Hand-over note: panel hour meter for machine builders

I visited a builder of compressors and pump sets. Their service contracts run on operating hours, so every control cabinet needs an hour meter in its door. It is wired in parallel with the motor contactor's load and runs on the same mains.

What they need:
- **Reading:** up to 99,999 hours, in steps of 0.01 h, keeping time with the mains. There is no reset. The reading stays visible with the machine switched off, and can be read from 0.7 m. A glance must tell whether the meter is running.
- **Supply:** 220 to 240 V, 50 Hz, at most 1 W. There is no earth wire, so touchable metal needs a surface path of at least 6 mm to live parts. Plastic that holds live parts must be V-0.
- **Wiring:** screw terminals for 0.5 to 2.5 mm².
- **Fit:** 48 x 48 mm front for the IEC 61554 cut-out, 45 x 45 mm, +0.6/-0. Panels are 1 to 6 mm thick. One person fixes it from behind without tools. Depth is at most 40 mm from the panel's front face. Instruments sit on a 65 mm grid, so nothing may leave a 65 x 65 mm square.
- **Surroundings:** 0 to 45 °C, IP40 at the front. Cabinet doors get slammed: allow 5 g, without the meter rattling. Mass at most 70 g.
- **Life:** ten years at 8,000 running hours a year.

Volume is 100,000 a year. To win the contract we need a factory cost of about €4, assembled and tested.

Our shop does stamping, turning, injection moulding, coil winding, die casting, heat treatment, printing, electronics assembly and bench assembly. Regular suppliers cover plating, springs, magnets, sintered parts, sheet, glass, rubber, displays, batteries, components and fasteners.

# The design

**What the brief really loads**

The forces are tiny; the running time is not. The last digit must step every 36 s for 80,000 h, and seven digits sometimes have to move together. The door slam sets the fixing: 70 g at 5 g needs 0.07 x 49 = 3.4 N to keep the bezel seated.

**Keeping a reading with the power off**

An electronic counter with an LCD needs a battery to show its reading beside a dead machine, and that battery must last ten years. Printed wheels hold their reading for nothing, so I take a mechanical counter. A solenoid could step it, but would still need an electronic timer. A synchronous motor takes its time from the mains directly.

With ten poles the rotor makes 50/5 = 10 turns a second, 600 rpm. Two poles would mean 3,000 rpm and five times the bearing travel. Twenty poles on a 7 mm magnet would be only 1.1 mm wide, against an air gap of up to 0.85 mm.

**From 600 rpm to one turn in 36 s**

The input wheel needs 360:1. Spur stages of 2:1 alone would take nine. I use three of 2:1, one of 2.25:1 and a worm on a twenty-tooth wheel: 2 x 2 x 2 x 2.25 x 20 = 360 exactly. The worm also turns the motion from the rotor's axis, square to the panel, to the counter's. Its lead angle is atan(1.885 / (2π x 2.6)) = 6.6°, too flat for the wheels to drive it back.

The three gears are one part, which the €4 aim favours. Gears are acetal and the worm and rotor pinion nylon, so that unlike plastics mesh at both ends of the train; between themselves the three gears run acetal on acetal.

**Seven digits that stand still**

Wheels geared together continuously would leave the higher digits between two numerals. Here each wheel carries a locking ring with one notch and two driving teeth. An eight-tooth pinion rides on the ring, and once a turn moves the next wheel by two of its twenty teeth, 36°.

Wheels are 14 mm across, so a numeral has π x 14 / 10 = 4.4 mm of rim. The pitch is 4.1 mm; gear and ring take their share and leave a drum 1.8 mm wide. A light spring closes the row: 0.04 N/mm x 1.8 mm = 0.07 N. It stays light because its drag reaches the motor. Half a millimetre of free length takes up tolerance and growth: 34 mm of acetal grows about 0.1 mm over 25 °C.

**Four storeys in 42 mm**

From the rear come the motor, the gears, the counter and the front. A motor plate separates the first two and a frame deck carries the counter. Both are glass-filled PBT, V-0, joined by heat-staked studs. Depth behind the panel's front is 34.5 mm.

The two counter shafts are equal lengths of 1.2 mm stainless wire. They are pushed through the frame's cheeks and shut in by the housing, 0.3 mm from each end, so no clips are needed.

**A motor that starts the right way**

Two 1 mm steel laminations overlap inside one coil and reach round the rotor with two pole teeth each. The air gap narrows in the running direction, so the rotor parks off its dead point. If it still starts backward, a cam on its pinion strikes a rocking stop and it rebounds.

The rotor's hardenable 1.46 mm steel shaft runs in oil-filled sintered bushes, because 80,000 h is 2.9 thousand million turns.

A coil alone with the same resistance would need 96.7 / 14.7 = 6.6 times the wire, which the bobbin cannot hold. A bought 82 kohm resistor in series is cheaper. The current is 230 / 96,700 = 2.4 mA. The resistor burns 0.46 W and hangs 5 mm above the housing floor.

**Holding panels from 1 to 6 mm**

Snap arms on the body would suit one panel thickness, and screw brackets cost parts and need a tool. A nylon clamp slides on from behind instead, and its two pawls click over racks of 1.6 mm pitch.

Its two bowed bars press on the panel beside the cut-out. Each free arm is 21.5 mm long, 2.3 mm wide and 3 mm thick. At the last click the tips stay bent by at least 1.4 mm. With 1,500 MPa for moist nylon that is 3 x 1,500 x 5.18 x 1.4 / 21.5³ = 3.3 N a tip, 13 N in all.

**Live parts and the one screw**

Brass terminals stand in a bay at the rear under an ABS cover. The cover's screw is the only touchable metal. A sleeve round its boss lengthens the path to the terminals: 1.2 + 3.5 + 3.7 = 8.4 mm.

**How the pieces are made**

At 100,000 a year the structural and running plastic parts are injection moulded, the structural ones with draft. The housing needs two slides for its racks and vents, and the frame two for its shaft holes. Pane and dial are die-cut from sheet. Terminals and laminations come from progressive dies. Magnet, bushes, resistor, coil pins, shim, washers and screws are bought.

**Order of assembly**

1. Wind the bobbin and push the laminations in from opposite sides.
2. Fit bush, stator and resistor to the motor plate, then gears, rotor and reverse stop.
3. Stake on the frame with its bush and terminals.
4. Lay wheels and pinions at zero and push the shafts through. Fit worm, worm pin and running disc.
5. Solder the leads and test the movement in the open.
6. Drop it into the housing, add mask, dial and pane, and stake the housing's lips over the pane.
7. Fit terminal screws, cover and clamp.

**Check against the brief**

- **Range, step and timing:** met; 99,999.99 h, 0.01 h every 36 s, with no error from the tooth counts. There is no reset.
- **Visible when off:** met. **Running sign:** to be tested by eye. A disc with three holes turns under a round opening. It is white, so that its holes show dark against the black deck behind it; a black disc would hide them. All three lie in one half of the disc, so they pass 600 / 60 = 10 times a second, slow enough to be seen as a flicker.
- **Reading from 0.7 m:** to be tested. The drums allow only slim numerals. A carry through the whole row may also end about 6° short if every bore is at its largest, by estimate.
- **Supply and power:** 240² / 96,700 = 0.60 W, met. Starting and running from 220 V are to be tested. I estimate 27 µN·m left at the rotor against at most 18 µN·m for a full carry. Nothing is shown for mains below 220 V.
- **Touchable metal:** 8.4 mm, met. **V-0:** met for housing, frame, motor plate and bobbin.
- **Wires:** met for solid wire; the washer leaves 2 mm on either side of the screw, and a solid 2.5 mm² wire is 1.8 mm thick. Stranded 2.5 mm² wire is thicker than that 2 mm and is to be tested; unless its strands pack into that width under the washer, the washer must become wider and the fences stand farther apart.
- **Front and cut-out:** met, 48 mm and 44.8 mm. **Depth:** met, 34.5 mm.
- **Panels:** met; the tips stay bent by 1.9 mm on a 1 mm panel and 2.1 mm on a 6 mm one. **Fixing without tools:** met.
- **65 mm square:** met; 54.4 mm across the bars, and about 59 mm over the pawl tabs when lifted.
- **0 to 45 °C:** to be tested. **IP40:** to be tested; there is no gasket.
- **Door slam:** to be tested on aged clamps, as nylon relaxes. **Mass:** about 50 g, met.
- **80,000 h:** to be tested. The bushes are one doubt. The gears are another, as they run on pins moulded in one piece with the glass-filled plate, which saves parts but may wear the acetal. If it does, pressed-in steel pins like the worm's must replace them.
- **€4:** not costed, so still open. Material, bought parts, machine time, assembly and testing have to be added up before release.

design.py (build123d, millimetres) builds the pieces and their assembly, and ends with product, the parts list, where each made piece names the folder of its shop programs. Its other words: bodies: what moves as one, the first standing still; joins: how the copies of a body hold; joints: a tree, each at 0 in the pose drawn; after: joints that move first; holds_by: the pair that keeps a setting, or hand, or load; lifted: off the floor for this move; stops: copies that meet at the end of a range; couples: gears, screws, belts and cables; followers: pushed along until they touch; springs: their two ends; cables: drawn only; order: each copy with the way it comes from, and how far; show: about six seconds of the product at work; stands: false if it is held, hung or bolted down; mounted: what a wall, door or bench holds; comes_out: pulls right out; pushed: stays until it is moved on; in_place: wound, tied or threaded where it sits; limbs: a latch, tab or flap that bends as part of its piece; yearly: how many are made in a year; spec: the ratings, loads, sizes and flows of such a product; tolerances: datums, sizes and fits that matter, by piece. Part 1 of 2:

FILE: design.py
"""Panel hour meter for 230 V 50 Hz, lying on its back: a synchronous motor, a 360:1 train and a seven-wheel counter."""
from itertools import accumulate
from math import acos, cos, degrees, pi, radians, sin, tan

from build123d import *


DRAFT = 0.5
WALL = 1.5
POINT = 0.2  # chamfer on shafts and pins
PLAY, TIGHT, PRESS = 0.2, 0.02, 0.04  # on the diameter, of running fits, of bushes and knurled pins in plastic, and of smooth metal in it

# Housing: the body passes the 45 x 45 panel cut-out of IEC 61554
DEPTH, PANEL_Z, LEDGE_Z = 42, 34.5, 36
BEZEL, BEZEL_R, RIM = 48, 3, 1.4
BODY_D, BODY_FLATS = 50.4, 44.8
ROOM_D, ROOM_FLATS = 47.6, 41.5
RACK_W, RACK_Z, RACK_PITCH, RACK_DEPTH, RACK_TEETH = 12.2, 8.9, 1.6, 0.7, 9
VENT_D, VENT_X, VENT_Z = 1.6, 8.2, 3
LIP_W, LIP_OVER, LIP_SINK = 7, 0.3, 0.15
TAB_W, TAB_OUT = 5.4, 0.5
BAY_X, BAY_Z, SEAM = 13, 16.6, 0.3  # the terminal bay, under its cover
SHELF_Z = BAY_Z + WALL
REST_Y = 8  # ribs that carry the frame

# Front
PANE_T, DIAL_T = 1, 0.3
MASK_Z = 39.2
PANE_TOP = MASK_Z + DIAL_T + PANE_T
FACE, FACE_R = BEZEL - 2 * RIM - 0.4, 1.6
WINDOW_W, WINDOW_L, WINDOW_Y, WINDOW_RIM = 4.8, 32, -2.4, 0.6
EYE_D, EYE = 5, (-13, -13)

# Clamp
COLLAR, COLLAR_R, COLLAR_BORE, COLLAR_Z, COLLAR_TOP = 49.4, 3.3, 45.7, 24, 32.3
BAR_X, BAR_W, BAR_L, BAR_T, BAR_Z, BAR_BOW = 24.9, 2.3, 48, 3, 32.9, 3
MARK_D, MARKS = 1.4, (0.19, 0.5, 0.81)  # ejector marks, as shares of a bar's length
PAWL_W, PAWL_T, PAWL_JOG, PAWL_END, PAWL_TOOTH = 8.2, 1.1, 2, 9.5, 6
PAWL_Z = RACK_Z + PAWL_TOOTH * RACK_PITCH + 0.25
PAWL_FACE, PAWL_STEP, PAWL_LIFT = COLLAR / 2 + 0.2, PAWL_Z + 1.2, 11
RUNNER_X, RUNNER_W, RUNNER_FACE = 9.8, 1.2, BODY_FLATS / 2 + 0.1

# Counter; places along a wheel count from the tips of its driving teeth
SHAFT_D, SHAFT_L, SHAFT_PLAY, HUB_D, AXIS_Z = 1.2, 40.8, 0.08, 3.6, 30.4
WHEELS, WHEEL_D, WHEEL_PITCH, WHEEL_Y = 7, 14, 4.1, -17.4
RING_AT, DRUM_AT, GEAR_AT, WHEEL_W, HUB_OUT, RING_R = 0.75, 1.5, 3.3, 3.9, 0.2, 6.37
COUNT_M, WHEEL_TEETH, CARRY_TEETH, SHIFT, COUNT_THIN = 0.6, 20, 8, 0.3, 0.05
CARRY_AHEAD = 2  # degrees by which a wheel's driving teeth lead its gear, to make up for the backlash
CORE_D, WEB, WHEEL_HUB = 8.4, 1.2, 3
CARRY_X, CARRY_R, CARRY_HUB, CARRY_HUB_L = COUNT_M * (WHEEL_TEETH + CARRY_TEETH) / 2, 3.1, 2.5, 1.4
CARRY_FLOAT, RING_CLEAR = 0.15, 0.2  # of a pinion between two drums, and the least from its short teeth to the locking ring
CARRY_W = WHEEL_PITCH - GEAR_AT + DRUM_AT - CARRY_FLOAT
RED_Y, RED_W = WHEEL_Y + WHEELS * WHEEL_PITCH, 5
END_ROOM = 0.5  # before the first wheel, for the row's tolerance and growth
SHIM_T = 0.5  # the row's thrust washer, which keeps the input wheel's gate off the frame
SPRING_D, SPRING_WIRE, SPRING_COILS, SPRING_FREE = 3.7, 0.2, 8, 5.2  # it closes the row with 0.07 N
SPRING_Y, SPRING_L = WHEEL_Y - HUB_OUT - END_ROOM, END_ROOM + HUB_OUT + WHEEL_W - WEB
TOOTH = 360 / WHEEL_TEETH

# Train: 10 poles make 600 rpm, and 2 x 2 x 2 x 2.25 x 20 turn the input wheel once in 36 s
TRAIN_M, PINION_TEETH, GEAR_TEETH, WORM_GEAR_TEETH = 0.4, 12, 24, 27
GEAR_W, PINION_W, GEAR_Z, GEAR_STEP = 1.3, 2, 14, 1.7
WORM_R, WORM_Y, WORM_TOP, WORM_LEAD = 2.6, 15.2, 35, pi * COUNT_M
WORM_LIFT = 0.4  # until the worm's plain end, clear of its thread, bears on the mask's post
PIN_D, WORM_PIN_D, WORM_PIN_L, WORM_PIN_Z = 1.6, 2, 20, 14.3
LINK_ANGLES = (-46, -100, -116, -121)  # from the worm, axis by axis, to the rotor
LINK_TEETH = (WORM_GEAR_TEETH, GEAR_TEETH, GEAR_TEETH, GEAR_TEETH)
LINKS = [Vector(TRAIN_M * (z + PINION_TEETH) / 2, 0).rotate(Axis.Z, a) for z, a in zip(LINK_TEETH, LINK_ANGLES)]
WORM, *GEARS, ROTOR = accumulate(LINKS, initial=Vector(-COUNT_M * WHEEL_TEETH / 2 - WORM_R, WORM_Y))
WORM_Z, *GEAR_LEVELS = (GEAR_Z + k * GEAR_STEP for k in (3, 2, 1, 0))

# Motor; places count from the rotor's axis
POLES, MAGNET_D, MAGNET_BORE, MAGNET_H, AIR_GAP = 10, 7, 4, 3, (0.45, 0.85)  # a rotor light enough to pull into step from rest
BUSH_D, BUSH_BORE, BUSH_L, BUSH_BOSS, FLOOR = 4, 1.5, 2, 6.4, 0.8  # ISO 2795 bushes; their thin oil damps the start
ROTOR_D = BUSH_BORE - 0.04
STATOR_Z, IRON_T, IRON_W, LEG_W, COIL_X = 6.8, 1, 9.5, 3.2, 12.5
STUDS, STUD_D = ((3, 7.35), (12, 7.35)), 1.5
COIL_L, COIL_BUILD, BOBBIN_T = 10, 2.5, 0.8
BARREL = (LEG_W + PLAY + 2 * BOBBIN_T, 2 * IRON_T + PLAY + 2 * BOBBIN_T)
COIL_PIN_D, COIL_PIN_L, COIL_PIN_GRIP, COIL_PINS = 1, 7, 3, ((-3.5, 3.2), (3.5, 3.2))
COIL = Pos(ROTOR) * Pos(COIL_X, 0, STATOR_Z) * Rot(90, 0, 0)
ROTOR_Z, ROTOR_L = STATOR_Z - MAGNET_H / 2, 29
DISC_D, DISC_Z, DISC_T, DISC_HUB, DISC_HOLES_R = 10.8, ROTOR_Z + FLOOR + ROTOR_L, 1, 3, 3.4

# Reverse stop: a rocker astride a snail cam on the rotor's pinion
ROTOR_PINION_W, CAM_W, CAM_BASE, CAM_CREST, CAM_RAMP = 3, 2.5, 1.8, 3.2, 100
PALLET_R, STOP_REACH, STOP_SWING = 2.75, 6.5, 9
STOP, STOP_Z = ROTOR - Vector(0, STOP_REACH), GEAR_LEVELS[0]

# Frame and motor plate
PLATE_Z, DECK_Z = 12.1, 21
PLATE_TOP, DECK_TOP, CHEEK_TOP = PLATE_Z + WALL, DECK_Z + WALL, AXIS_Z + 2.2
ROTOR_PINION_Z = PLATE_TOP + 0.2
BUSH_Z = (ROTOR_PINION_Z - 0.1 - BUSH_L, ROTOR_PINION_Z + ROTOR_PINION_W + CAM_W + 0.3)  # the pinion between them sets the rotor's end play
CHEEK_HALF = WALL / 2 - (AXIS_Z - DECK_TOP) * tan(radians(DRAFT))  # at the height of the shafts
CHEEK_Y, CHEEK_X, CHEEK_L = (SPRING_Y - CHEEK_HALF, RED_Y + RED_W + SHIM_T + CHEEK_HALF), 3.6, 15
SEAT_D = SHAFT_D + 0.02  # the shafts are pushed through both cheeks, and end 0.3 from the housing's walls
FEET = ((17.5, -12), (17.5, 12))
PILLARS, SPIGOT_D = ((4.5, 14), (4.5, -9), (-14.5, 2)), 2.2
HEAD_H, HEAD_OVER = 0.6, 0.6  # of the heat-staked studs

# Terminals
TERMINAL_X, TERMINAL_Y, TERMINAL_Z = BAY_X + 0.1, 9, 10.5
TERMINAL_T, TERMINAL_W, TAG_W, TAG_TOP, TAG_EYE_D, TAG_EYE_Z = 1, 7, 3.6, 26, 1.2, 24.2
THREAD_D, NECK_D, NECK_H, WASHER_T, FENCE_T, FENCE_H = 3, 4, 1.1, 0.8, 1.3, 5.5
TERMINAL_FACE = TERMINAL_X + TERMINAL_T
COVER_SCREW_X, BOSS_D, BOSS_Z, SLEEVE_H, COVER_T = 17.3, 4.8, 7.5, 3.5, 1.3
WIRE_HOLES = ((10.4, -13), (10.4, 13))

# The resistor hangs in the vented room behind the motor plate, its body 5 or more from the housing
LEAD_D, LEAD_PITCH, RESISTOR_Z = 0.7, 15, 8.5
RESISTOR = Vector(ROTOR.X + COIL_X + COIL_PINS[0][0] + (COIL_PIN_D + LEAD_D) / 2, 1)
LEAD_END = RESISTOR + Vector(0, LEAD_PITCH)

UP = (Align.CENTER, Align.CENTER, Align.MIN)
DOWN = (Align.CENTER, Align.CENTER, Align.MAX)


def polar(r, angle):
    return r * cos(radians(angle)), r * sin(radians(angle))


def tapered(sketch, start, end, angle=DRAFT):
    """A prism that has the sketch's size at the height start and narrows toward end."""
    prism = Solid.extrude_taper(sketch.face(), (0, 0, abs(end - start)), angle)
    return Pos(0, 0, start) * (prism if end > start else prism.mirror(Plane.XY))


def post(at, d, start, end):
    """A round boss with draft."""
    with BuildSketch() as foot:
        with Locations(at):
            Circle(d / 2)
    return tapered(foot.sketch, start, end)


def rib(at, x_size, y_size, start, end):
    """A flat rib with draft."""
    with BuildSketch() as foot:
        with Locations(at):
            Rectangle(x_size, y_size)
    return tapered(foot.sketch, start, end)


def square(size, r):
    with BuildSketch() as s:
        RectangleRounded(size, size, r)
    return s.sketch


def flatted(d, flats):
    with BuildSketch() as s:
        Circle(d / 2)
        Rectangle(flats, flats, mode=Mode.INTERSECT)
        fillet(s.vertices(), 1.5)
    return s.sketch


def cup(d, flats, top, bottom, r):
    """The body's shape, a round with four flats, with draft and a rounded lower edge."""
    with BuildPart() as p:
        add(tapered(flatted(d, flats), top, bottom))
        fillet(p.edges().group_by(Axis.Z)[0], r)
    return p.part


def gear(module, count, shift, tip=None, thin=0.12):
    """Involute teeth of 20 degrees, the first on +x, thinned by so many modules for backlash."""
    r, alpha = module * count / 2, radians(20)
    base, root, tip = r * cos(alpha), r - module * (1.25 - shift), tip or r + module * (1 + shift)
    thick = module * (pi / 2 + 2 * shift * tan(alpha) - thin)
    foot = max(base, root)
    flank = [(p, degrees(thick / 2 / r + tan(alpha) - alpha - tan(acos(base / p)) + acos(base / p))) for p in (foot, (foot + tip) / 2, tip)]
    with BuildSketch() as s:
        with BuildLine():
            for a in (360 * k / count for k in range(count)):
                for side in (-1, 1):
                    ThreePointArc(*(polar(p, a + side * half) for p, half in flank))
                    if foot > root:
                        Line(polar(root, a + side * flank[0][1]), polar(foot, a + side * flank[0][1]))
                ThreePointArc(*(polar(tip, a + side * flank[2][1]) for side in (-1, 0, 1)))
                ThreePointArc(*(polar(root, a + b) for b in (flank[0][1], 180 / count, 360 / count - flank[0][1])))
        make_face()
    return s.sketch


def flat_at(z):
    """Half the body's width over the flats at that height."""
    return BODY_FLATS / 2 - (PANEL_Z - z) * tan(radians(DRAFT))


def bay(grow, top):
    """The terminal bay, grown by a wall for its inner side."""
    return rib((BAY_X - 0.15 - grow + BEZEL / 4, 0), BEZEL / 2, BODY_D, 0, top)


def terminal_slot(y):
    """A funnel in the shelf for the blade, and a slot in the bay's wall, which the blade covers, for its neck and the screw's tip."""
    lead_in = 0.8
    with BuildSketch() as blade:
        with Locations((TERMINAL_X + TERMINAL_T / 2, y)):
            Rectangle(TERMINAL_T + PLAY + lead_in, TERMINAL_W + PLAY + lead_in)
    with BuildSketch() as neck:
        with Locations((BAY_X - 1, y)):
            Rectangle(3.2, NECK_D + 1.2)
    return tapered(blade.sketch, SHELF_Z, BAY_Z, 14) + tapered(neck.sketch, SHELF_Z, TERMINAL_Z - NECK_D / 2 - 0.4, 3)


def room():
    # The inside of the housing's body, with a relief for the worm's gear
    return cup(ROOM_D, ROOM_FLATS, LEDGE_Z, WALL, 0.5) + post(WORM, TRAIN_M * WORM_GEAR_TEETH + 1.8, LEDGE_Z, WORM_Z - 1) - bay(WALL, SHELF_Z)


def make_housing(staked=True):
    pocket = BEZEL - 2 * RIM
    with BuildPart() as p:
        add(tapered(square(BEZEL, BEZEL_R), PANEL_Z, DEPTH))
        add(tapered(square(pocket, BEZEL_R - RIM), DEPTH, LEDGE_Z), mode=Mode.SUBTRACT)
        fillet(p.edges().group_by(Axis.Z)[-1], 0.25)
        add(cup(BODY_D, BODY_FLATS, PANEL_Z, 0, 0.4))
        add(room(), mode=Mode.SUBTRACT)
        add(bay(0, BAY_Z), mode=Mode.SUBTRACT)
        # Ratchet racks and small holes
        with BuildSketch(Plane.YZ):
            for z in (RACK_Z + k * RACK_PITCH for k in range(RACK_TEETH)):
                root = flat_at(z) - RACK_DEPTH
                for side in (-1, 1):
                    Polygon((side * BEZEL / 2, z - 0.05), (side * root, z), (side * root, z + 0.4), (side * (root + 2 * RACK_DEPTH), z + 1.5 * RACK_PITCH), align=None)
        extrude(amount=RACK_W / 2, both=True, mode=Mode.SUBTRACT)
        for side in (-1, 1):
            with Locations(*(Pos(x, side * (ROOM_FLATS / 2 + 0.5), VENT_Z) * Rot(90, 0, 0) for x in (-VENT_X, VENT_X))):
                Cylinder(VENT_D / 2, 3, mode=Mode.SUBTRACT)
        # Ribs that carry the frame
        for y in (-REST_Y, REST_Y):
            add(rib((0.8 - ROOM_FLATS / 2, y), 3.4, 1.3, WALL, DECK_Z))
        # Fences that keep each wire under its clamp washer and the washer from turning, and the boss for the cover's screw
        for y in (-TERMINAL_Y, TERMINAL_Y):
            add(terminal_slot(y), mode=Mode.SUBTRACT)
            for side in (-1, 1):
                add(rib((BAY_X + FENCE_H / 2 - 0.25, y + side * (TERMINAL_W + PLAY + FENCE_T) / 2), FENCE_H + 0.5, FENCE_T, BAY_Z, TERMINAL_Z - 6))
        add(rib((BAY_X + 1, 0), 3.2, 1.2, BAY_Z, BOSS_Z + SLEEVE_H + SEAM))
        add(post((COVER_SCREW_X, 0), BOSS_D, BAY_Z, BOSS_Z))
        add(post((COVER_SCREW_X, 0), 1.8, BOSS_Z, BAY_Z), mode=Mode.SUBTRACT)
        # Notches for the pane's tabs, and the lips that are heat-staked over them
        with PolarLocations(pocket / 2, 4):
            add(rib((0, 0), 2 * TAB_OUT, TAB_W + 0.3, DEPTH, LEDGE_Z), mode=Mode.SUBTRACT)
        if staked:
            with Locations((0, 0, PANE_TOP)), PolarLocations(pocket / 2 + LIP_OVER, 4):
                Box(4 * LIP_OVER, LIP_W, DEPTH - PANE_TOP, align=UP, mode=Mode.SUBTRACT)
                Box(4 * LIP_OVER, LIP_W, DEPTH - PANE_TOP - LIP_SINK, align=UP)
    return p.part


def cover_room():
    return cup(BODY_D - 2 * COVER_T, BODY_FLATS - 2 * COVER_T, PANEL_Z, COVER_T, 0.4)


def cover_well(grow=0, top=BOSS_Z - WALL):
    """The well for the cover's screw, open to +x; its wall parts the two wires."""
    with BuildSketch() as s:
        SlotCenterPoint((BEZEL / 2, 0), (COVER_SCREW_X, 0), BOSS_D + 2 * grow)
    return tapered(s.sketch, 0, top)


def make_terminal_cover():
    with BuildPart() as p:
        add(cup(BODY_D, BODY_FLATS, PANEL_Z, 0, 0.4))
        add(cover_room() - cover_well(COVER_T, BOSS_Z + SLEEVE_H), mode=Mode.SUBTRACT)
        # The screw's well, and a sleeve over the housing's boss, which centres the cover and keeps the screw 8 from live parts
        add(cover_well(), mode=Mode.SUBTRACT)
        add(post((COVER_SCREW_X, 0), BOSS_D + PLAY, BOSS_Z + SLEEVE_H, BOSS_Z), mode=Mode.SUBTRACT)
        with Locations((COVER_SCREW_X, 0, BOSS_Z)):
            Hole(1.25, WALL)
        add(rib((BAY_X + SEAM + BEZEL / 2, 0), BEZEL, BEZEL, BAY_Z - SEAM, 0), mode=Mode.INTERSECT)
        # Wire entries, wide enough for a wire on either side of the screw
        with BuildSketch():
            with Locations((TERMINAL_FACE - 1, -TERMINAL_Y), (TERMINAL_FACE - 1, TERMINAL_Y)):
                RectangleRounded(8.6, TERMINAL_W + 1.4, 1.8)
        extrude(amount=COVER_T, mode=Mode.SUBTRACT)
    return p.part


def under_bar(lift):
    """Three points, as (y, z), of the arc that lies so far above a spring bar's underside."""
    slope = 4 * BAR_BOW / BAR_L
    y, z = BAR_L / 2 + (BAR_T - lift) * sin(slope), BAR_Z + BAR_BOW + BAR_T - (BAR_T - lift) * cos(slope)
    return (-y, z), (0, BAR_Z + lift), (y, z)


def collar_bore():
    """The collar grows thinner toward each pawl, so that it gives with it."""
    with BuildSketch() as s:
        with BuildLine():
            arcs = [ThreePointArc((-17, side * (COLLAR_BORE / 2 - 0.3)), (0, side * (PAWL_FACE - PAWL_T + 0.15)), (17, side * (COLLAR_BORE / 2 - 0.3))) for side in (-1, 1)]
            for end in (0, 1):
                Line(arcs[0] @ end, arcs[1] @ end)
        make_face()
        RectangleRounded(COLLAR_BORE, COLLAR_BORE, COLLAR_R - 1.8)
    return tapered(s.sketch, COLLAR_TOP, COLLAR_Z)


def make_clamp():
    face, step, root = PAWL_FACE, PAWL_STEP, flat_at(PAWL_Z) - RACK_DEPTH + 0.02
    with BuildPart() as bar:
        with BuildSketch(Plane.YZ.offset(BAR_X)):
            with BuildLine():
                low, high = ThreePointArc(*under_bar(0)), ThreePointArc(*under_bar(BAR_T))
                Line(low @ 0, high @ 0)
                Line(low @ 1, high @ 1)
            make_face()
        extrude(amount=BAR_W)
        draft(bar.faces().filter_by(Axis.X), Plane.XY.offset(BAR_Z), DRAFT)
        # Bracket to the collar
        with BuildSketch(Plane.XZ):
            Polygon((COLLAR / 2 - 0.5, COLLAR_Z + 2), (BAR_X + BAR_W - 0.2, COLLAR_TOP - 1), (BAR_X + BAR_W - 0.1, BAR_Z + 0.5), (BAR_X + 0.1, BAR_Z + 0.5), (COLLAR / 2 - 0.5, COLLAR_TOP - 0.5), align=None)
        extrude(amount=2.5, both=True)
        for at in MARKS:
            spot = high @ at
            with Locations((BAR_X + BAR_W / 2, spot.X, spot.Y - 0.2)):
                Cylinder(MARK_D / 2, 1, align=UP, mode=Mode.SUBTRACT)
    with BuildPart() as pawl:
        with BuildSketch(Plane.YZ):
            Polygon((face - 0.15, COLLAR_TOP), (face - PAWL_T, COLLAR_TOP), (face - PAWL_T - 0.12, PAWL_Z + 2.9), (root, PAWL_Z + 0.1), (root, PAWL_Z),
                    (face + 0.5, PAWL_Z), (face + 0.6, PAWL_END), (face + PAWL_JOG - 0.1, PAWL_END), (face + PAWL_JOG, step), (face + 0.3, step), (face, step + 0.4), align=None)
        extrude(amount=PAWL_W / 2, both=True)
        draft(pawl.faces().filter_by(Axis.X), Plane.XY.offset(COLLAR_TOP), -DRAFT)
    # Runners on the body's flats centre the collar, so that both pawls stay in their racks
    with BuildPart() as runner:
        with BuildSketch(Plane.YZ):
            Polygon((RUNNER_FACE, COLLAR_Z), (BEZEL / 2, COLLAR_Z), (BEZEL / 2, COLLAR_Z + 7), (RUNNER_FACE + 0.03, COLLAR_Z + 3), align=None)
        extrude(amount=RUNNER_W / 2, both=True)
        draft(runner.faces().filter_by(Axis.X), Plane.XY.offset(COLLAR_Z), DRAFT)
    with BuildPart() as p:
        add(tapered(square(COLLAR, COLLAR_R), COLLAR_TOP, COLLAR_Z))
        add(collar_bore(), mode=Mode.SUBTRACT)
        with PolarLocations(0, 2):
            add([bar.part, pawl.part, *(Pos(x, 0) * runner.part for x in (-RUNNER_X, RUNNER_X))])
    return p.part


def face_outline():
    """Pane and dial: a rounded square with a tab on each side."""
    with BuildSketch() as s:
        RectangleRounded(FACE, FACE, FACE_R)
        with PolarLocations(FACE / 2, 4):
            Rectangle(2 * TAB_OUT, TAB_W)
    return s.sketch


def make_pane():
    with BuildPart() as p:
        extrude(face_outline(), PANE_T)
    return p.part


def make_dial():
    with BuildPart() as p:
        with BuildSketch():
            add(face_outline())
            with Locations((0, WINDOW_Y)):
                Rectangle(WINDOW_W + 2 * WINDOW_RIM, WINDOW_L + 2 * WINDOW_RIM, mode=Mode.SUBTRACT)
            with Locations(EYE):
                Circle(EYE_D / 2, mode=Mode.SUBTRACT)
        extrude(amount=DIAL_T)
    return p.part


def make_mask():
    under = MASK_Z - WALL
    with BuildPart() as p:
        add(tapered(square(FACE, FACE_R), MASK_Z, LEDGE_Z))
        add(tapered(square(FACE - 2.4, 0.6), LEDGE_Z, under), mode=Mode.SUBTRACT)
        with Locations((0, WINDOW_Y + WINDOW_L / 2 + 0.5, under)):
            Box(WINDOW_W + 2, 1, 0.4, align=DOWN)
        # The step inside the round opening
        add(post(EYE, EYE_D + 2.4, under, under - 0.5))
        add(post(EYE, EYE_D + 0.2, under - 0.5, under), mode=Mode.SUBTRACT)
        # Ribs that hold the frame down, and the worm's thrust post
        for y, out in zip(CHEEK_Y, (-0.3, 0.3)):
            add(rib((CHEEK_X, y + out), CHEEK_L, 1.2, under, CHEEK_TOP + 0.1))
        add(post(WORM, HUB_D, under, WORM_TOP + WORM_LIFT))
        add(post(WORM, 1.6, MASK_Z, WORM_TOP + 1.7), mode=Mode.SUBTRACT)
        with BuildSketch(Plane.XY.offset(MASK_Z)):
            with Locations((0, WINDOW_Y)):
                Rectangle(WINDOW_W, WINDOW_L)
            with Locations(EYE):
                Circle(EYE_D / 2)
        extrude(amount=-WALL, mode=Mode.SUBTRACT)
    return p.part


def shaft_seats(y):
    """The two holes in a cheek."""
    return [on_shaft(x, y) * Solid.make_cylinder(SEAT_D / 2, WALL, Plane.XY.offset(-WALL / 2)) for x in (0, CARRY_X)]

def make_frame():
    with BuildPart() as p:
        with BuildSketch(Plane.XY.offset(DECK_Z)):
            add(flatted(ROOM_D - 0.6, ROOM_FLATS - 0.6))
            with Locations((ROOM_FLATS / 2, 0)):
                Rectangle(2, ROOM_FLATS, mode=Mode.SUBTRACT)  # room for the gate's vestige
            with Locations(Pos(WORM) * Rot(0, 0, LINK_ANGLES[0] + 180)):
                SlotCenterPoint((10, 0), (0, 0), 2 * WORM_R, mode=Mode.SUBTRACT)
            # A close hole and a slot locate the motor plate; the third hole is wide
            with Locations(PILLARS[0]):
                Circle((SPIGOT_D + 0.1) / 2, mode=Mode.SUBTRACT)
            with Locations(PILLARS[1]):
                SlotOverall(SPIGOT_D + 0.6, SPIGOT_D + 0.1, rotation=90, mode=Mode.SUBTRACT)
            with Locations(PILLARS[2]):
                Circle((SPIGOT_D + 0.6) / 2, mode=Mode.SUBTRACT)
            with Locations(*((TERMINAL_X + TERMINAL_T / 2, y) for y in (-TERMINAL_Y, TERMINAL_Y))):
                Rectangle(TERMINAL_T, TAG_W - 2 * PRESS, mode=Mode.SUBTRACT)
            with Locations(*WIRE_HOLES):
                Circle(0.6, mode=Mode.SUBTRACT)
        extrude(amount=WALL)
        # Cheeks that carry both shafts, and a stop for the last carry pinion, which has no drum beyond it
        for y in CHEEK_Y:
            add(rib((CHEEK_X, y), CHEEK_L, WALL, DECK_TOP, CHEEK_TOP))
            add(shaft_seats(y), mode=Mode.SUBTRACT)
        stop = RED_Y + DRUM_AT - 0.05
        add(rib((CARRY_X, (stop + CHEEK_Y[1]) / 2), 1.2, CHEEK_Y[1] - stop, DECK_TOP, AXIS_Z - 1))
        # The seat of the rotor's upper bush, posts that keep the gears on their pins, and feet on the housing's shelf
        add(post(ROTOR, BUSH_BOSS, DECK_Z, BUSH_Z[1] + 0.3))
        with Locations(ROTOR + Vector(0, 0, BUSH_Z[1])):
            Cylinder((BUSH_D - TIGHT) / 2, BUSH_L, align=UP, mode=Mode.SUBTRACT)
            Hole(BUSH_BORE / 2 + 0.4)
        for at, z in zip(GEARS[1:], GEAR_LEVELS[1:]):
            add(post(at, 2.8, DECK_Z, z + GEAR_W + PINION_W + 0.3))
        for at in FEET:
            add(post(at, 2.4, DECK_Z, SHELF_Z))
    return p.part


def stud_seats():
    """Where each lamination's upper face meets a stud of the motor plate."""
    return [ROTOR + Vector(x, side * y, STATOR_Z + IRON_T * (side > 0)) for side in (-1, 1) for x, y in STUDS]


def make_motor_plate(staked=True):
    with BuildPart() as p:
        with BuildSketch(Plane.XY.offset(PLATE_Z)):
            with Locations((-5.2, 0)):
                Rectangle(24.2, ROOM_FLATS - 1.6)
            Circle(ROOM_D / 2 - 1, mode=Mode.INTERSECT)
            with Locations(RESISTOR, LEAD_END):
                Circle(0.5, mode=Mode.SUBTRACT)
        extrude(amount=WALL)
        # The seat of the rotor's lower bush
        add(post(ROTOR, BUSH_BOSS, PLATE_Z, BUSH_Z[0] - FLOOR))
        with Locations(ROTOR + Vector(0, 0, BUSH_Z[0])):
            Cylinder((BUSH_D - TIGHT) / 2, BUSH_L, align=UP, mode=Mode.SUBTRACT)
            Hole(BUSH_BORE / 2 + 0.4)
        # Pins on pedestals for the gears and the reverse stop, and the boss for the worm's pin
        for at, z in zip([*GEARS, STOP], [*GEAR_LEVELS, STOP_Z]):
            add(post(at, 3.2, PLATE_TOP, z))
            with Locations(at + Vector(0, 0, z)):
                Cylinder(PIN_D / 2, GEAR_W + PINION_W, align=UP)
        add(post(WORM, 4.6, PLATE_TOP, WORM_Z - 0.1))
        with Locations(WORM + Vector(0, 0, WORM_PIN_Z)):
            Cylinder((WORM_PIN_D - TIGHT) / 2, WORM_PIN_L, align=UP, mode=Mode.SUBTRACT)
        # Hollow pillars to the frame, and stand-offs for the stator
        for at in PILLARS:
            add(post(at, 4.2, PLATE_TOP, DECK_Z))
            add(post(at, 1.9, PLATE_Z, DECK_Z - WALL), mode=Mode.SUBTRACT)
        for seat in stud_seats():
            add(post((seat.X, seat.Y), 2.8, PLATE_Z, seat.Z))
        studs = [(Pos(*at, DECK_Z), SPIGOT_D, WALL) for at in PILLARS] + [(Pos(seat) * Rot(180, 0, 0), STUD_D, IRON_T) for seat in stud_seats()]
        for place, d, grip in studs:
            head = d + 2 * HEAD_OVER
            with Locations(place):
                Cylinder(d / 2, grip + (0 if staked else HEAD_H * (head / d) ** 2), align=UP)
            if staked:
                with Locations(place * Pos(0, 0, grip)):
                    Cylinder(head / 2, HEAD_H, align=UP)
    return p.part


def sector(half):
    with BuildSketch() as s:
        Polygon((0, 0), polar(WHEEL_D, -half), (WHEEL_D, 0), polar(WHEEL_D, half), align=None)
    return s.sketch


def wheel_teeth(shift=-SHIFT, thin=COUNT_THIN):
    """Twenty teeth with a gap on +x, to be cut to the locking ring's diameter."""
    return Rot(0, 0, TOOTH / 2) * gear(COUNT_M, WHEEL_TEETH, shift, RING_R + 0.2, thin)


def carry_wheel(rim, width, ahead=0):  # notch, driving teeth and coring
    """Gives a wheel the side that faces the next higher one, a locking ring with a notch between two driving teeth, and cores it out round its hub."""
    side = Plane.XY.rotated((0, 0, -ahead))
    with BuildPart() as p:
        add(rim)
        with BuildSketch(side):
            add(sector(TOOTH / 2))
            add(wheel_teeth(), mode=Mode.SUBTRACT)
        extrude(amount=DRUM_AT, mode=Mode.SUBTRACT)
        with BuildSketch(side):
            Circle(WHEEL_D / 2)
            add(wheel_teeth() & sector(TOOTH), mode=Mode.SUBTRACT)
        extrude(amount=RING_AT, mode=Mode.SUBTRACT)
        add(post((0, 0), CORE_D, 0, width - WEB), mode=Mode.SUBTRACT)
        with Locations((0, 0, -HUB_OUT)):
            Cylinder(WHEEL_HUB / 2, HUB_OUT + width, align=UP)
        Hole((SHAFT_D + SHAFT_PLAY) / 2)
    return p.part


def make_digit_wheel():
    """The drum takes the hot-stamped numerals; the gear beside it is driven by a carry pinion."""
    with BuildPart() as p:
        Cylinder(RING_R, WHEEL_W, rotation=(0, 0, 180), align=UP)
        with BuildSketch(Plane.XY.offset(GEAR_AT)):
            Circle(WHEEL_D / 2)
            add(wheel_teeth(), mode=Mode.SUBTRACT)
        extrude(amount=WHEEL_W - GEAR_AT, mode=Mode.SUBTRACT)
        with Locations((0, 0, DRUM_AT)):
            Cylinder(WHEEL_D / 2, GEAR_AT - DRUM_AT, align=UP)
    return carry_wheel(p.part, WHEEL_W, ahead=CARRY_AHEAD)


def make_input_wheel():
    """Its teeth are full, as the worm's thread is thin."""
    with BuildPart() as p:
        Cylinder(RING_R, RED_W, rotation=(0, 0, 180), align=UP)
        with BuildSketch(Plane.XY.offset(DRUM_AT)):
            Circle(WHEEL_D / 2)
            add(wheel_teeth(0, -0.18), mode=Mode.SUBTRACT)
        extrude(amount=RED_W, mode=Mode.SUBTRACT)
    return carry_wheel(p.part, RED_W)


def make_carry_pinion():
    """Eight teeth, of which four run on to ride on the locking ring; the long hub keeps it square on its shaft."""
    relief = DRUM_AT - RING_AT + RING_CLEAR
    with BuildPart() as p:
        extrude(gear(COUNT_M, CARRY_TEETH, SHIFT, CARRY_R, COUNT_THIN), CARRY_W)
        with BuildSketch(Plane.XY.offset(CARRY_W - relief)):
            with PolarLocations(0, CARRY_TEETH // 2):
                add(sector(180 / CARRY_TEETH))
            Circle(1.75, mode=Mode.SUBTRACT)
        extrude(amount=relief, mode=Mode.SUBTRACT)
        Cylinder(CARRY_HUB / 2, CARRY_HUB_L, align=DOWN)
        Hole((SHAFT_D + SHAFT_PLAY) / 2)
    return p.part


def make_wheel_spring():
    return ring(SPRING_D, SPRING_D - 2 * SPRING_WIRE, SPRING_L)


def make_worm():
    """A single right-hand thread on its gear; the thread's crest faces +x at the height of the wheels' axis."""
    root, tip, crest, turns = WORM_R - 0.6, WORM_R + 0.45, 0.28, 4
    start = AXIS_Z - WORM_Z - turns / 2 * WORM_LEAD
    half = crest / 2 + (tip - root + 0.2) * tan(radians(20))
    with BuildPart() as turn:
        with BuildLine():
            Helix(WORM_LEAD, WORM_LEAD, WORM_R)
        with BuildSketch(Plane.XZ):
            Polygon((root - 0.2, -half), (tip, -crest / 2), (tip, crest / 2), (root - 0.2, half), align=None)
        sweep(is_frenet=True)
    with BuildPart() as p:
        extrude(gear(TRAIN_M, WORM_GEAR_TEETH, -SHIFT), GEAR_W)
        with Locations(Rot(0, 0, 90)):
            Cylinder(root, WORM_TOP - WORM_Z, align=UP)
        for k in range(turns):
            add(Pos(0, 0, start + k * WORM_LEAD) * turn.part)
        Hole((WORM_PIN_D + PLAY) / 2)
    return p.part


def make_gear():
    with BuildPart() as p:
        extrude(gear(TRAIN_M, GEAR_TEETH, -SHIFT), GEAR_W)
        extrude(gear(TRAIN_M, PINION_TEETH, SHIFT), GEAR_W + PINION_W)
        Hole((PIN_D + PLAY) / 2)
    return p.part


def make_rotor_pinion():
    """Turning forward, the cam's ramp lifts each pallet of the reverse stop in turn; backward, its steep face strikes one, and the rotor rebounds."""
    land = 10
    foot, crest = polar(CAM_BASE, land + CAM_RAMP), polar(CAM_CREST, land)
    with BuildPart() as p:
        extrude(gear(TRAIN_M, PINION_TEETH, SHIFT), ROTOR_PINION_W)
        with BuildSketch(Plane.XY.offset(ROTOR_PINION_W)):
            with BuildLine():
                Line((CAM_BASE, 0), (CAM_CREST, 0))
                RadiusArc((CAM_CREST, 0), crest, -CAM_CREST)
                ThreePointArc(crest, polar((CAM_BASE + CAM_CREST) / 2, land + CAM_RAMP / 2), foot)
                ThreePointArc(foot, (-CAM_BASE, 0), (CAM_BASE, 0))
            make_face()
        extrude(amount=CAM_W)
        Hole((ROTOR_D - PRESS) / 2)
    return p.part


def make_reverse_stop():
    """About the rotor's axis. While one pallet is lifted the other lies in the cam's way; a blow on either points through the pivot."""
    inner, outer, back, spread = CAM_CREST + 0.8, CAM_CREST + 2.4, 28, degrees(acos(PALLET_R / STOP_REACH))
    with BuildPart() as p:
        with BuildSketch():
            Circle(outer)
            Circle(inner, mode=Mode.SUBTRACT)
            add(Rot(0, 0, -90 - back / 2) * sector(spread + back / 2), mode=Mode.INTERSECT)
            with Locations(Rot(0, 0, -90 - spread), Rot(0, 0, -90 + spread)):
                Polygon((PALLET_R, 0), polar(PALLET_R, -7), polar(inner, -back), polar(inner + 0.5, -back), (inner + 0.5, 0), align=None)
        extrude(amount=GEAR_W)
        with Locations((0, -STOP_REACH)):
            Cylinder(HUB_D / 2, GEAR_W + PINION_W, align=UP)
            Hole((PIN_D + PLAY) / 2)
    return p.part


def make_rotor_core():
    """It is pressed on until the shaft meets its floor, and then stands clear of the motor plate."""
    with BuildPart() as p:
        Cylinder((MAGNET_BORE - 0.12) / 2, MAGNET_H, align=UP)
        with Locations((0, 0, MAGNET_H)):
            Cylinder(MAGNET_BORE / 2 + 0.8, 1, align=UP)
        add(post((0, 0), HUB_D, MAGNET_H + 1, BUSH_Z[0] - FLOOR - 0.8 - ROTOR_Z))
        with Locations((0, 0, FLOOR)):
            Cylinder((ROTOR_D - PRESS) / 2, ROTOR_L, align=UP, mode=Mode.SUBTRACT)
    return p.part


def make_running_disc():
    """Its three holes flicker under the round opening while the motor runs."""
    with BuildPart() as p:
        Cylinder(DISC_D / 2, DISC_T, align=UP)
        Cylinder(HUB_D / 2, DISC_HUB, align=DOWN)
        Cylinder(BUSH_BORE / 2, DISC_HUB, align=DOWN, mode=Mode.SUBTRACT)
        with PolarLocations(DISC_HOLES_R, 3, -25, 180):
            Hole(0.8)
    return p.part


def lamination_outline(side):
    """Leg, arm and two pole teeth, under which the air gap narrows in the running direction, so that the rotor parks ahead of its dead point."""
    narrow, wide = (MAGNET_D / 2 + gap for gap in AIR_GAP)
    lead, trail = (narrow, wide)[::side]
    first, second, half, back = 90 + 360 / POLES, 90 - 360 / POLES, 16, 6.3
    near, far, arm = COIL_X - LEG_W / 2, COIL_X + LEG_W / 2, COIL_L / 2 + 0.2
    corners = [(near, -COIL_L / 2), (far, -COIL_L / 2), (far, IRON_W), (-0.5, IRON_W), polar(7.4, first + half), polar(lead, first + half), polar(trail, first - half),
               polar(back, first - half), polar(back, second + half), polar(lead, second + half), polar(trail, second - half), (6, arm), (near, arm)]
    return [(x, side * y) for x, y in corners][::side]


def lamination(side):
    with BuildPart() as p:
        with BuildSketch() as s:
            Polygon(*lamination_outline(side), align=None)
            fillet(s.vertices(), IRON_T / 2)
            with Locations(*((x, side * y) for x, y in STUDS)):
                Circle((STUD_D + 0.1) / 2, mode=Mode.SUBTRACT)
        extrude(amount=IRON_T)
    return p.part


def make_upper_lamination():
    return lamination(1)


def make_lower_lamination():
    return lamination(-1)


def make_bobbin():
    with BuildPart() as p:
        with BuildSketch():
            RectangleRounded(*BARREL, 0.5)
        extrude(amount=COIL_L / 2, both=True)
        with BuildSketch(Plane.XY.offset(-COIL_L / 2), Plane.XY.offset(COIL_L / 2 - BOBBIN_T)):
            RectangleRounded(*(size + 2 * COIL_BUILD + 0.6 for size in BARREL), 1.5)
        extrude(amount=BOBBIN_T)
        add(rib((0, 0), LEG_W + 0.25, 2 * IRON_T + 0.25, -COIL_L / 2, COIL_L / 2), mode=Mode.SUBTRACT)
        # Bosses for the two pins, and a slot that leads the wire's start out past the winding
        for at in COIL_PINS:
            add(post(at, 2.6, -COIL_L / 2, -COIL_L / 2 - COIL_PIN_GRIP))
            with Locations((*at, -COIL_L / 2)):
                Cylinder((COIL_PIN_D - TIGHT) / 2, COIL_PIN_GRIP, align=DOWN, mode=Mode.SUBTRACT)
        with BuildSketch(Plane.XY.offset(-COIL_L / 2)):
            with Locations((0, BARREL[1] / 2)):
                Rectangle(1, 2 * COIL_BUILD, align=(Align.CENTER, Align.MIN))
        extrude(amount=BOBBIN_T, mode=Mode.SUBTRACT)
    return p.part


def make_winding():
    with BuildPart() as p:
        with BuildSketch():
            RectangleRounded(*(size + 2 * COIL_BUILD for size in BARREL), COIL_BUILD + 0.5)
            RectangleRounded(*BARREL, 0.5, mode=Mode.SUBTRACT)
        extrude(amount=COIL_L / 2 - BOBBIN_T - 0.1, both=True)
    return p.part


def terminal_outline():
    """Blade, shoulders and solder tag, about the screw's axis. The tag is pressed into the frame's deck; the housing's shelf takes a pull on the shoulders."""
    blade, shoulder = TERMINAL_W / 2, TERMINAL_W / 2 + 1.5
    low, high = SHELF_Z + 0.1 - TERMINAL_Z, DECK_Z - TERMINAL_Z
    half = [(blade, -4), (blade, low), (shoulder, low), (shoulder, high), (TAG_W / 2, high), (TAG_W / 2, TAG_TOP - TERMINAL_Z)]
    return half + [(-x, y) for x, y in reversed(half)]


def terminal_blank():
    with BuildPart() as p:
        with BuildSketch() as s:
            Polygon(*terminal_outline(), align=None)
            fillet(s.vertices(), 0.3)
            with Locations((0, TAG_EYE_Z - TERMINAL_Z)):
                Circle(TAG_EYE_D / 2, mode=Mode.SUBTRACT)
        extrude(amount=TERMINAL_T)
    return p.part


def make_terminal():
    """A neck is drawn out behind the blade, to lengthen the thread."""
    with BuildPart() as p:
        add(terminal_blank())
        Cylinder(NECK_D / 2, NECK_H, align=DOWN)
        Hole(THREAD_D / 2)
    return p.part


def rod(d, length):
    with BuildPart() as p:
        Cylinder(d / 2, length, align=UP)
        chamfer(p.edges().filter_by(GeomType.CIRCLE), POINT)
    return p.part


def make_counter_shaft():
    return rod(SHAFT_D, SHAFT_L)


def make_rotor_shaft():
    return rod(ROTOR_D, ROTOR_L)


def make_worm_pin():  # knurled at its foot
    return rod(WORM_PIN_D, WORM_PIN_L)


def ring(d, bore, height):
    with BuildPart() as p:
        Cylinder(d / 2, height, align=UP)
        Hole(bore / 2)
    return p.part


def pan_screw(d, length, head_d, head_h):
    with BuildPart() as p:
        Cylinder(head_d / 2, head_h, align=UP)
        fillet(p.edges().sort_by(Axis.Z)[-1], head_h / 2)
        Cylinder(d / 2, length, align=DOWN)
    return p.part


def clamp_washer():
    with BuildPart() as p:
        with BuildSketch():
            RectangleRounded(TERMINAL_W, TERMINAL_W, 0.5)
            Circle(THREAD_D / 2 + 0.1, mode=Mode.SUBTRACT)
        extrude(amount=WASHER_T)
    return p.part


def make_resistor():
    top = PLATE_TOP + 1
    with BuildPart() as p:
        with BuildLine():
            FilletPolyline((0, 0, top), (0, 0, RESISTOR_Z), (0, LEAD_PITCH, RESISTOR_Z), (0, LEAD_PITCH, top), radius=1)
        with BuildSketch(Plane.XY.offset(top)):
            Circle(LEAD_D / 2)
        sweep()
        with Locations(Pos(0, LEAD_PITCH / 2, RESISTOR_Z) * Rot(90, 0, 0)):
            Cylinder(2, 11)
    return p.part


def train_turns():
    """How far the three gears and the rotor's pinion are turned, so that each meshes with the one nearer to the worm."""
    turns = [0]
    for teeth, angle in zip(LINK_TEETH, LINK_ANGLES):
        turns.append((angle + 180 + (teeth * (angle - turns[-1]) - 180) / PINION_TEETH) % (360 / PINION_TEETH))
    return turns[1:]


def on_shaft(x, y, turn=0):
    return Pos(x, y, AXIS_Z) * Rot(-90, 0, 0) * Rot(0, 0, turn)


def on_terminal(y, out=0):
    return Plane.YZ.location * Pos(y, TERMINAL_Z, TERMINAL_X + out)


if __name__ == "__main__":
    wheel, pinion, train_gear, shaft, terminal = make_digit_wheel(), make_carry_pinion(), make_gear(), make_counter_shaft(), make_terminal()
    screw, washer, bush, pin = pan_screw(THREAD_D, 5, 5.6, 2.4), clamp_washer(), ring(BUSH_D, BUSH_BORE, BUSH_L), rod(COIL_PIN_D, COIL_PIN_L)
    rotor, turns = Pos(ROTOR), train_turns()
    poles = (-TERMINAL_Y, TERMINAL_Y)
    assembly = Compound(children=[
        make_housing(),  # Housing-1
        make_terminal_cover(),  # Terminal cover-1
        make_clamp(),  # Clamp-1
        make_mask(),  # Mask-1
        Pos(0, 0, MASK_Z) * make_dial(),  # Dial-1
        Pos(0, 0, MASK_Z + DIAL_T) * make_pane(),  # Pane-1
        make_frame(),  # Frame-1
        make_motor_plate(),  # Motor plate-1
        *[on_shaft(x, -SHAFT_L / 2) * shaft for x in (0, CARRY_X)],  # Counter shaft
        *[on_shaft(0, WHEEL_Y + k * WHEEL_PITCH, -TOOTH) * wheel for k in range(WHEELS)],  # Digit wheel
        *[on_shaft(CARRY_X, WHEEL_Y + k * WHEEL_PITCH + GEAR_AT + CARRY_FLOAT / 2) * pinion for k in range(WHEELS)],  # Carry pinion
        on_shaft(0, SPRING_Y) * make_wheel_spring(),  # Wheel spring-1
        on_shaft(0, RED_Y, TOOTH) * make_input_wheel(),  # Input wheel-1
        on_shaft(0, RED_Y + RED_W) * ring(3.2, 1.3, SHIM_T),  # Shim-1
        Pos(WORM) * Pos(0, 0, WORM_Z) * make_worm(),  # Worm-1
        Pos(WORM) * Pos(0, 0, WORM_PIN_Z) * make_worm_pin(),  # Worm pin-1
        *[Pos(at) * Pos(0, 0, z) * Rot(0, 0, turn) * train_gear for at, z, turn in zip(GEARS, GEAR_LEVELS, turns)],  # Gear
        rotor * Pos(0, 0, ROTOR_PINION_Z) * Rot(0, 0, turns[-1]) * make_rotor_pinion(),  # Rotor pinion-1
        rotor * Pos(0, 0, STOP_Z) * make_reverse_stop(),  # Reverse stop-1
        *[rotor * Pos(0, 0, z) * bush for z in BUSH_Z],  # Bush
        rotor * Pos(0, 0, ROTOR_Z + FLOOR) * make_rotor_shaft(),  # Rotor shaft-1
        rotor * Pos(0, 0, ROTOR_Z) * make_rotor_core(),  # Rotor core-1
        rotor * Pos(0, 0, ROTOR_Z) * ring(MAGNET_D, MAGNET_BORE, MAGNET_H),  # Magnet-1
        rotor * Pos(0, 0, DISC_Z) * make_running_disc(),  # Running disc-1
        rotor * Pos(0, 0, STATOR_Z) * make_upper_lamination(),  # Upper lamination-1
        rotor * Pos(0, 0, STATOR_Z - IRON_T) * make_lower_lamination(),  # Lower lamination-1
        COIL * make_bobbin(),  # Bobbin-1
        COIL * make_winding(),  # Winding-1
        *[COIL * Pos(*at, -COIL_L / 2 - COIL_PIN_L) * pin for at in COIL_PINS],  # Coil pin
        Pos(RESISTOR) * make_resistor(),  # Resistor-1
        *[on_terminal(y) * terminal for y in poles],  # Terminal
        *[on_terminal(y, TERMINAL_T) * washer for y in poles],  # Washer
        *[on_terminal(y, TERMINAL_T + WASHER_T) * screw for y in poles],  # Terminal screw
        Pos(COVER_SCREW_X, 0, BOSS_Z - WALL) * Rot(180, 0, 0) * pan_screw(2.2, 9.5, 4.2, 1.8),  # Cover screw-1
    ])


def made(name, material, finish, **more):
    return {name: {"folder": name.lower().replace(" ", "_"), "material": material, "finish": finish, **more}}


def hinge(name, at, axis):
    return {"name": name, "type": "hinge", "on": "case", "moves": name, "at": list(at), "axis": axis}


def put(copy, way, travel):
    return {"put": copy if isinstance(copy, list) else [copy], "from": way, "travel": travel}

def wire(d, finish, *way):
    return {"d": d, "finish": finish, "through": [["case", list(at), heading] for at, heading in way]}


def on_coil(x, y, out):
    """A point by the bobbin, so far beyond the flange that carries the pins."""
    return (COIL * Pos(x, y, -COIL_L / 2 - out)).position


def to_tag(hole, side):
    """A lead's way up through the deck and into the eye of a terminal's tag."""
    return ((*hole, DECK_Z - 3), ABOVE), ((*hole, DECK_TOP + 0.3), ABOVE), ((TERMINAL_X, side * TERMINAL_Y, TAG_EYE_Z), RIGHT)


BEIGE, GREY_BEIGE, BLACK, WHITE = "#dcd3c8 plastic", "#d3cfcb plastic", "#33343a plastic", "#f0eee6 plastic"
ABOVE, BELOW, NEAR, FAR, RIGHT = [0, 0, 1], [0, 0, -1], [0, -1, 0], [0, 1, 0], [1, 0, 0]
PLACES = range(1, WHEELS + 1)  # from the ten thousands to the hundredths
LOWER = [f"Digit wheel-{k}" for k in PLACES[1:]] + ["Input wheel-1"]
HUNDREDTH = 36 * 50 * 360 / (POLES / 2)  # degrees of the rotor in 36 s at 50 Hz
LOWER_SEAT, UPPER_SEAT = ([ROTOR.X, ROTOR.Y, z + BUSH_L / 2] for z in BUSH_Z)

product = {
    "name": "Panel hour meter, 230 V 50 Hz",
    "yearly": 100000,
    "pieces": {
        **made("Housing", "ABS V0", BEIGE, set=True),
        **made("Terminal cover", "ABS V0", GREY_BEIGE),
        **made("Clamp", "PA6", GREY_BEIGE),
        **made("Mask", "ABS V0", BEIGE),
        **made("Dial", "PET", "#bfc3a9 plastic"),
        **made("Pane", "PC", "clear"),
        **made("Frame", "PBT-GF30 V0", BLACK),
        **made("Motor plate", "PBT-GF30 V0", BLACK, set=True),
        **made("Counter shaft", "stainless steel 304", "stainless steel"),
        **made("Digit wheel", "acetal (POM)", BLACK),
        **made("Carry pinion", "PA6", WHITE),
        **made("Wheel spring", "stainless steel 304", "stainless steel"),
        **made("Input wheel", "acetal (POM)", "#c8404e plastic"),
        **made("Worm", "PA6", WHITE),
        **made("Worm pin", "stainless steel 304", "stainless steel"),
        **made("Gear", "acetal (POM)", WHITE),
        **made("Rotor pinion", "PA6", WHITE),
        **made("Reverse stop", "acetal (POM)", WHITE),
        **made("Rotor shaft", "stainless steel 420", "stainless steel"),
        **made("Rotor core", "PA6", WHITE),
        **made("Running disc", "ABS V0", WHITE),
        **made("Upper lamination", "steel DC01", "zinc steel"),
        **made("Lower lamination", "steel DC01", "zinc steel"),
        **made("Bobbin", "PA6 V0", WHITE),
        **made("Terminal", "brass C260", "brass", threads=[{"male": False, "d": THREAD_D, "pitch": 0.5, "from": [0, 0, -NECK_H], "to": [0, 0, TERMINAL_T]}]),
        "Magnet": {"bought": "anisotropic ferrite ring magnet 7 x 4 x 3, radially oriented, 10 poles, Br 0.38 T", "material": "ferrite", "finish": "dark grey paint", "grams": 0.4},
        "Winding": {"bought": "enamelled copper wire 0.025, coil of 17000 turns, 14.7 kohm, taped", "material": "copper", "finish": "copper", "grams": 2},
        "Coil pin": {"bought": "tinned brass solder pin 1 x 7, knurled", "material": "brass", "finish": "tin", "grams": 0.05},
        # The resistor sets 2.4 mA and burns 0.46 W, or 0.65 W if the coil shorts; nothing touchable needs an earth
        "Resistor": {"bought": "flameproof metal oxide resistor 82 kohm 2 W 350 V", "material": "ceramic", "finish": "grey paint", "grams": 0.6},
        "Bush": {"bought": "sintered bronze bush ISO 2795 1.5 x 4 x 2, filled with silicone instrument oil 200 cSt", "material": "sintered bronze", "finish": "bronze", "grams": 0.15},
        "Shim": {"bought": "polyamide shim washer 1.3 x 3.2 x 0.5", "material": "PA6", "finish": BLACK, "grams": 0.01},
        "Washer": {"bought": "square ribbed terminal clamp washer M3, 7 x 7 x 0.8, captive on its screw", "material": "steel", "finish": "zinc steel", "grams": 0.26},
        "Terminal screw": {"bought": "ISO7045 M3x5"},
        "Cover screw": {"bought": "TAPPING 2.2x9.5"},
    },
    "bodies": {
        "case": ["Housing-1"],
        "clamp": ["Clamp-1"],
        "rotor": ["Rotor shaft-1", "Rotor core-1", "Magnet-1", "Rotor pinion-1", "Running disc-1"],
        **{f"gear {k}": [f"Gear-{k}"] for k in (1, 2, 3)},
        "reverse stop": ["Reverse stop-1"],
        "worm": ["Worm-1"],
        "input wheel": ["Input wheel-1"],
        **{f"wheel {k}": [f"Digit wheel-{k}"] for k in PLACES},
        **{f"carry {k}": [f"Carry pinion-{k}"] for k in PLACES},
    },
    "joins": [
        ["Housing-1", "Pane-1", "stake"],
        *[["Motor plate-1", other, "stake"] for other in ("Frame-1", "Upper lamination-1", "Lower lamination-1")],
        ["Worm pin-1", "Motor plate-1", "press"],
        ["Bush-1", "Motor plate-1", "press"],
        *[[other, "Frame-1", "press"] for other in ("Bush-2", "Terminal-1", "Terminal-2")],
        *[[other, "Bobbin-1", "press"] for other in ("Coil pin-1", "Coil pin-2")],
        *[[other, "Bobbin-1", "glue"] for other in ("Upper lamination-1", "Lower lamination-1")],  # a drop of coil varnish in the tunnel
        *[["Rotor shaft-1", other, "press"] for other in ("Rotor core-1", "Rotor pinion-1")],
        ["Rotor shaft-1", "Running disc-1", "glue"],
        ["Magnet-1", "Rotor core-1", "glue"],
        ["Winding-1", "Bobbin-1", "linked"],
        ["Resistor-1", "Coil pin-1", "solder"],
    ],
    "joints": [
        hinge("rotor", ROTOR, ABOVE),  # it turns all round only forward, as the reverse stop bars the other way
        {**hinge("reverse stop", STOP, ABOVE), "range": [-STOP_SWING, STOP_SWING]},
        *[hinge(f"gear {k}", at, ABOVE) for k, at in enumerate(GEARS, 1)],
        hinge("worm", WORM, ABOVE),
        hinge("input wheel", (0, RED_Y, AXIS_Z), NEAR),
        *[hinge(f"wheel {k}", (0, 0, AXIS_Z), NEAR) for k in PLACES],
        *[hinge(f"carry {k}", (CARRY_X, 0, AXIS_Z), NEAR) for k in PLACES],
        # Both pawls hold, and are lifted only to take the clamp off; pushed on, they click by themselves, and the spring bars bend against the panel
        {"name": "clamp", "type": "slide", "on": "case", "moves": "clamp", "at": [0, 0, COLLAR_Z], "axis": BELOW, "range": [COLLAR_TOP - PANEL_Z, COLLAR_TOP + 1],
         "comes_out": True, "lifted": True, "after": {"near pawl": PAWL_LIFT, "far pawl": PAWL_LIFT}, "holds_by": ["near pawl", "Housing-1"]},
    ],
    # A pawl turns about no sharp line: most of its lift comes from the collar's thin side, which twists and bows
    "limbs": [{"name": name, "of": "Clamp-1", "box": [[-PAWL_W, min(side * 21, side * 28), 0], [PAWL_W, max(side * 21, side * 28), COLLAR_Z - 0.1]],
               "at": [0, side * (COLLAR - PAWL_T) / 2, COLLAR_Z], "axis": [side, 0, 0], "range": [0, PAWL_LIFT]} for name, side in (("near pawl", -1), ("far pawl", 1))],
    "stops": [{"joint": "clamp", "at": COLLAR_TOP - PANEL_Z, "between": ["Clamp-1", "Housing-1"]}],
    "couples": [
        {"follows": "gear 3", "drive": "rotor", "ratio": -PINION_TEETH / GEAR_TEETH, "between": ["Gear-3", "Rotor pinion-1"]},
        *[{"follows": f"gear {k}", "drive": f"gear {k + 1}", "ratio": -PINION_TEETH / GEAR_TEETH, "between": [f"Gear-{k}", f"Gear-{k + 1}"]} for k in (2, 1)],
        {"follows": "worm", "drive": "gear 1", "ratio": -PINION_TEETH / WORM_GEAR_TEETH, "between": ["Worm-1", "Gear-1"]},
        {"follows": "input wheel", "drive": "worm", "ratio": 1 / WHEEL_TEETH, "between": ["Input wheel-1", "Worm-1"]},
        *[{"follows": f"wheel {k}", "drive": f"carry {k}", "ratio": -CARRY_TEETH / WHEEL_TEETH, "between": [f"Digit wheel-{k}", f"Carry pinion-{k}"]} for k in reversed(PLACES)],
    ],
    "followers": [
        {"joint": "reverse stop", "between": ["Reverse stop-1", "Rotor pinion-1"], "pushed": True},
        *[{"joint": f"carry {k}", "between": [f"Carry pinion-{k}", LOWER[k - 1]], "pushed": True} for k in reversed(PLACES)],
    ],
    "springs": [{"copy": "Wheel spring-1", "from": ["case", [0, SPRING_Y, AXIS_Z]], "to": ["wheel 1", [0, SPRING_Y + SPRING_L, AXIS_Z]]}],
    # Terminal-1, lead, Coil pin-2, winding, Coil pin-1, resistor, lead, Terminal-2. Each end is wrapped or hooked, and soldered before the movement goes into the housing
    "cables": [
        wire(0.9, "red plastic", (on_coil(COIL_PINS[1][0] + COIL_PIN_D / 2, COIL_PINS[1][1], COIL_PIN_L - 1), RIGHT), ((8.5, -3, PLATE_TOP + 1), NEAR), *to_tag(WIRE_HOLES[0], -1)),
        wire(0.1, "copper", (on_coil(0, BARREL[1] / 2 + COIL_BUILD - 0.3, -BOBBIN_T), FAR), (on_coil(*COIL_PINS[1], COIL_PIN_GRIP + 0.5), FAR)),
        wire(0.1, "copper", (on_coil(0, BARREL[1] / 2 + 0.2, -BOBBIN_T), FAR), (on_coil(*COIL_PINS[0], COIL_PIN_GRIP + 0.5), FAR)),
        wire(0.9, "red plastic", (LEAD_END + Vector(LEAD_D / 2, 0, PLATE_Z - 1.3), RIGHT), ((7.5, 15, PLATE_Z - 1.3), RIGHT), *to_tag(WIRE_HOLES[1], 1)),
    ],
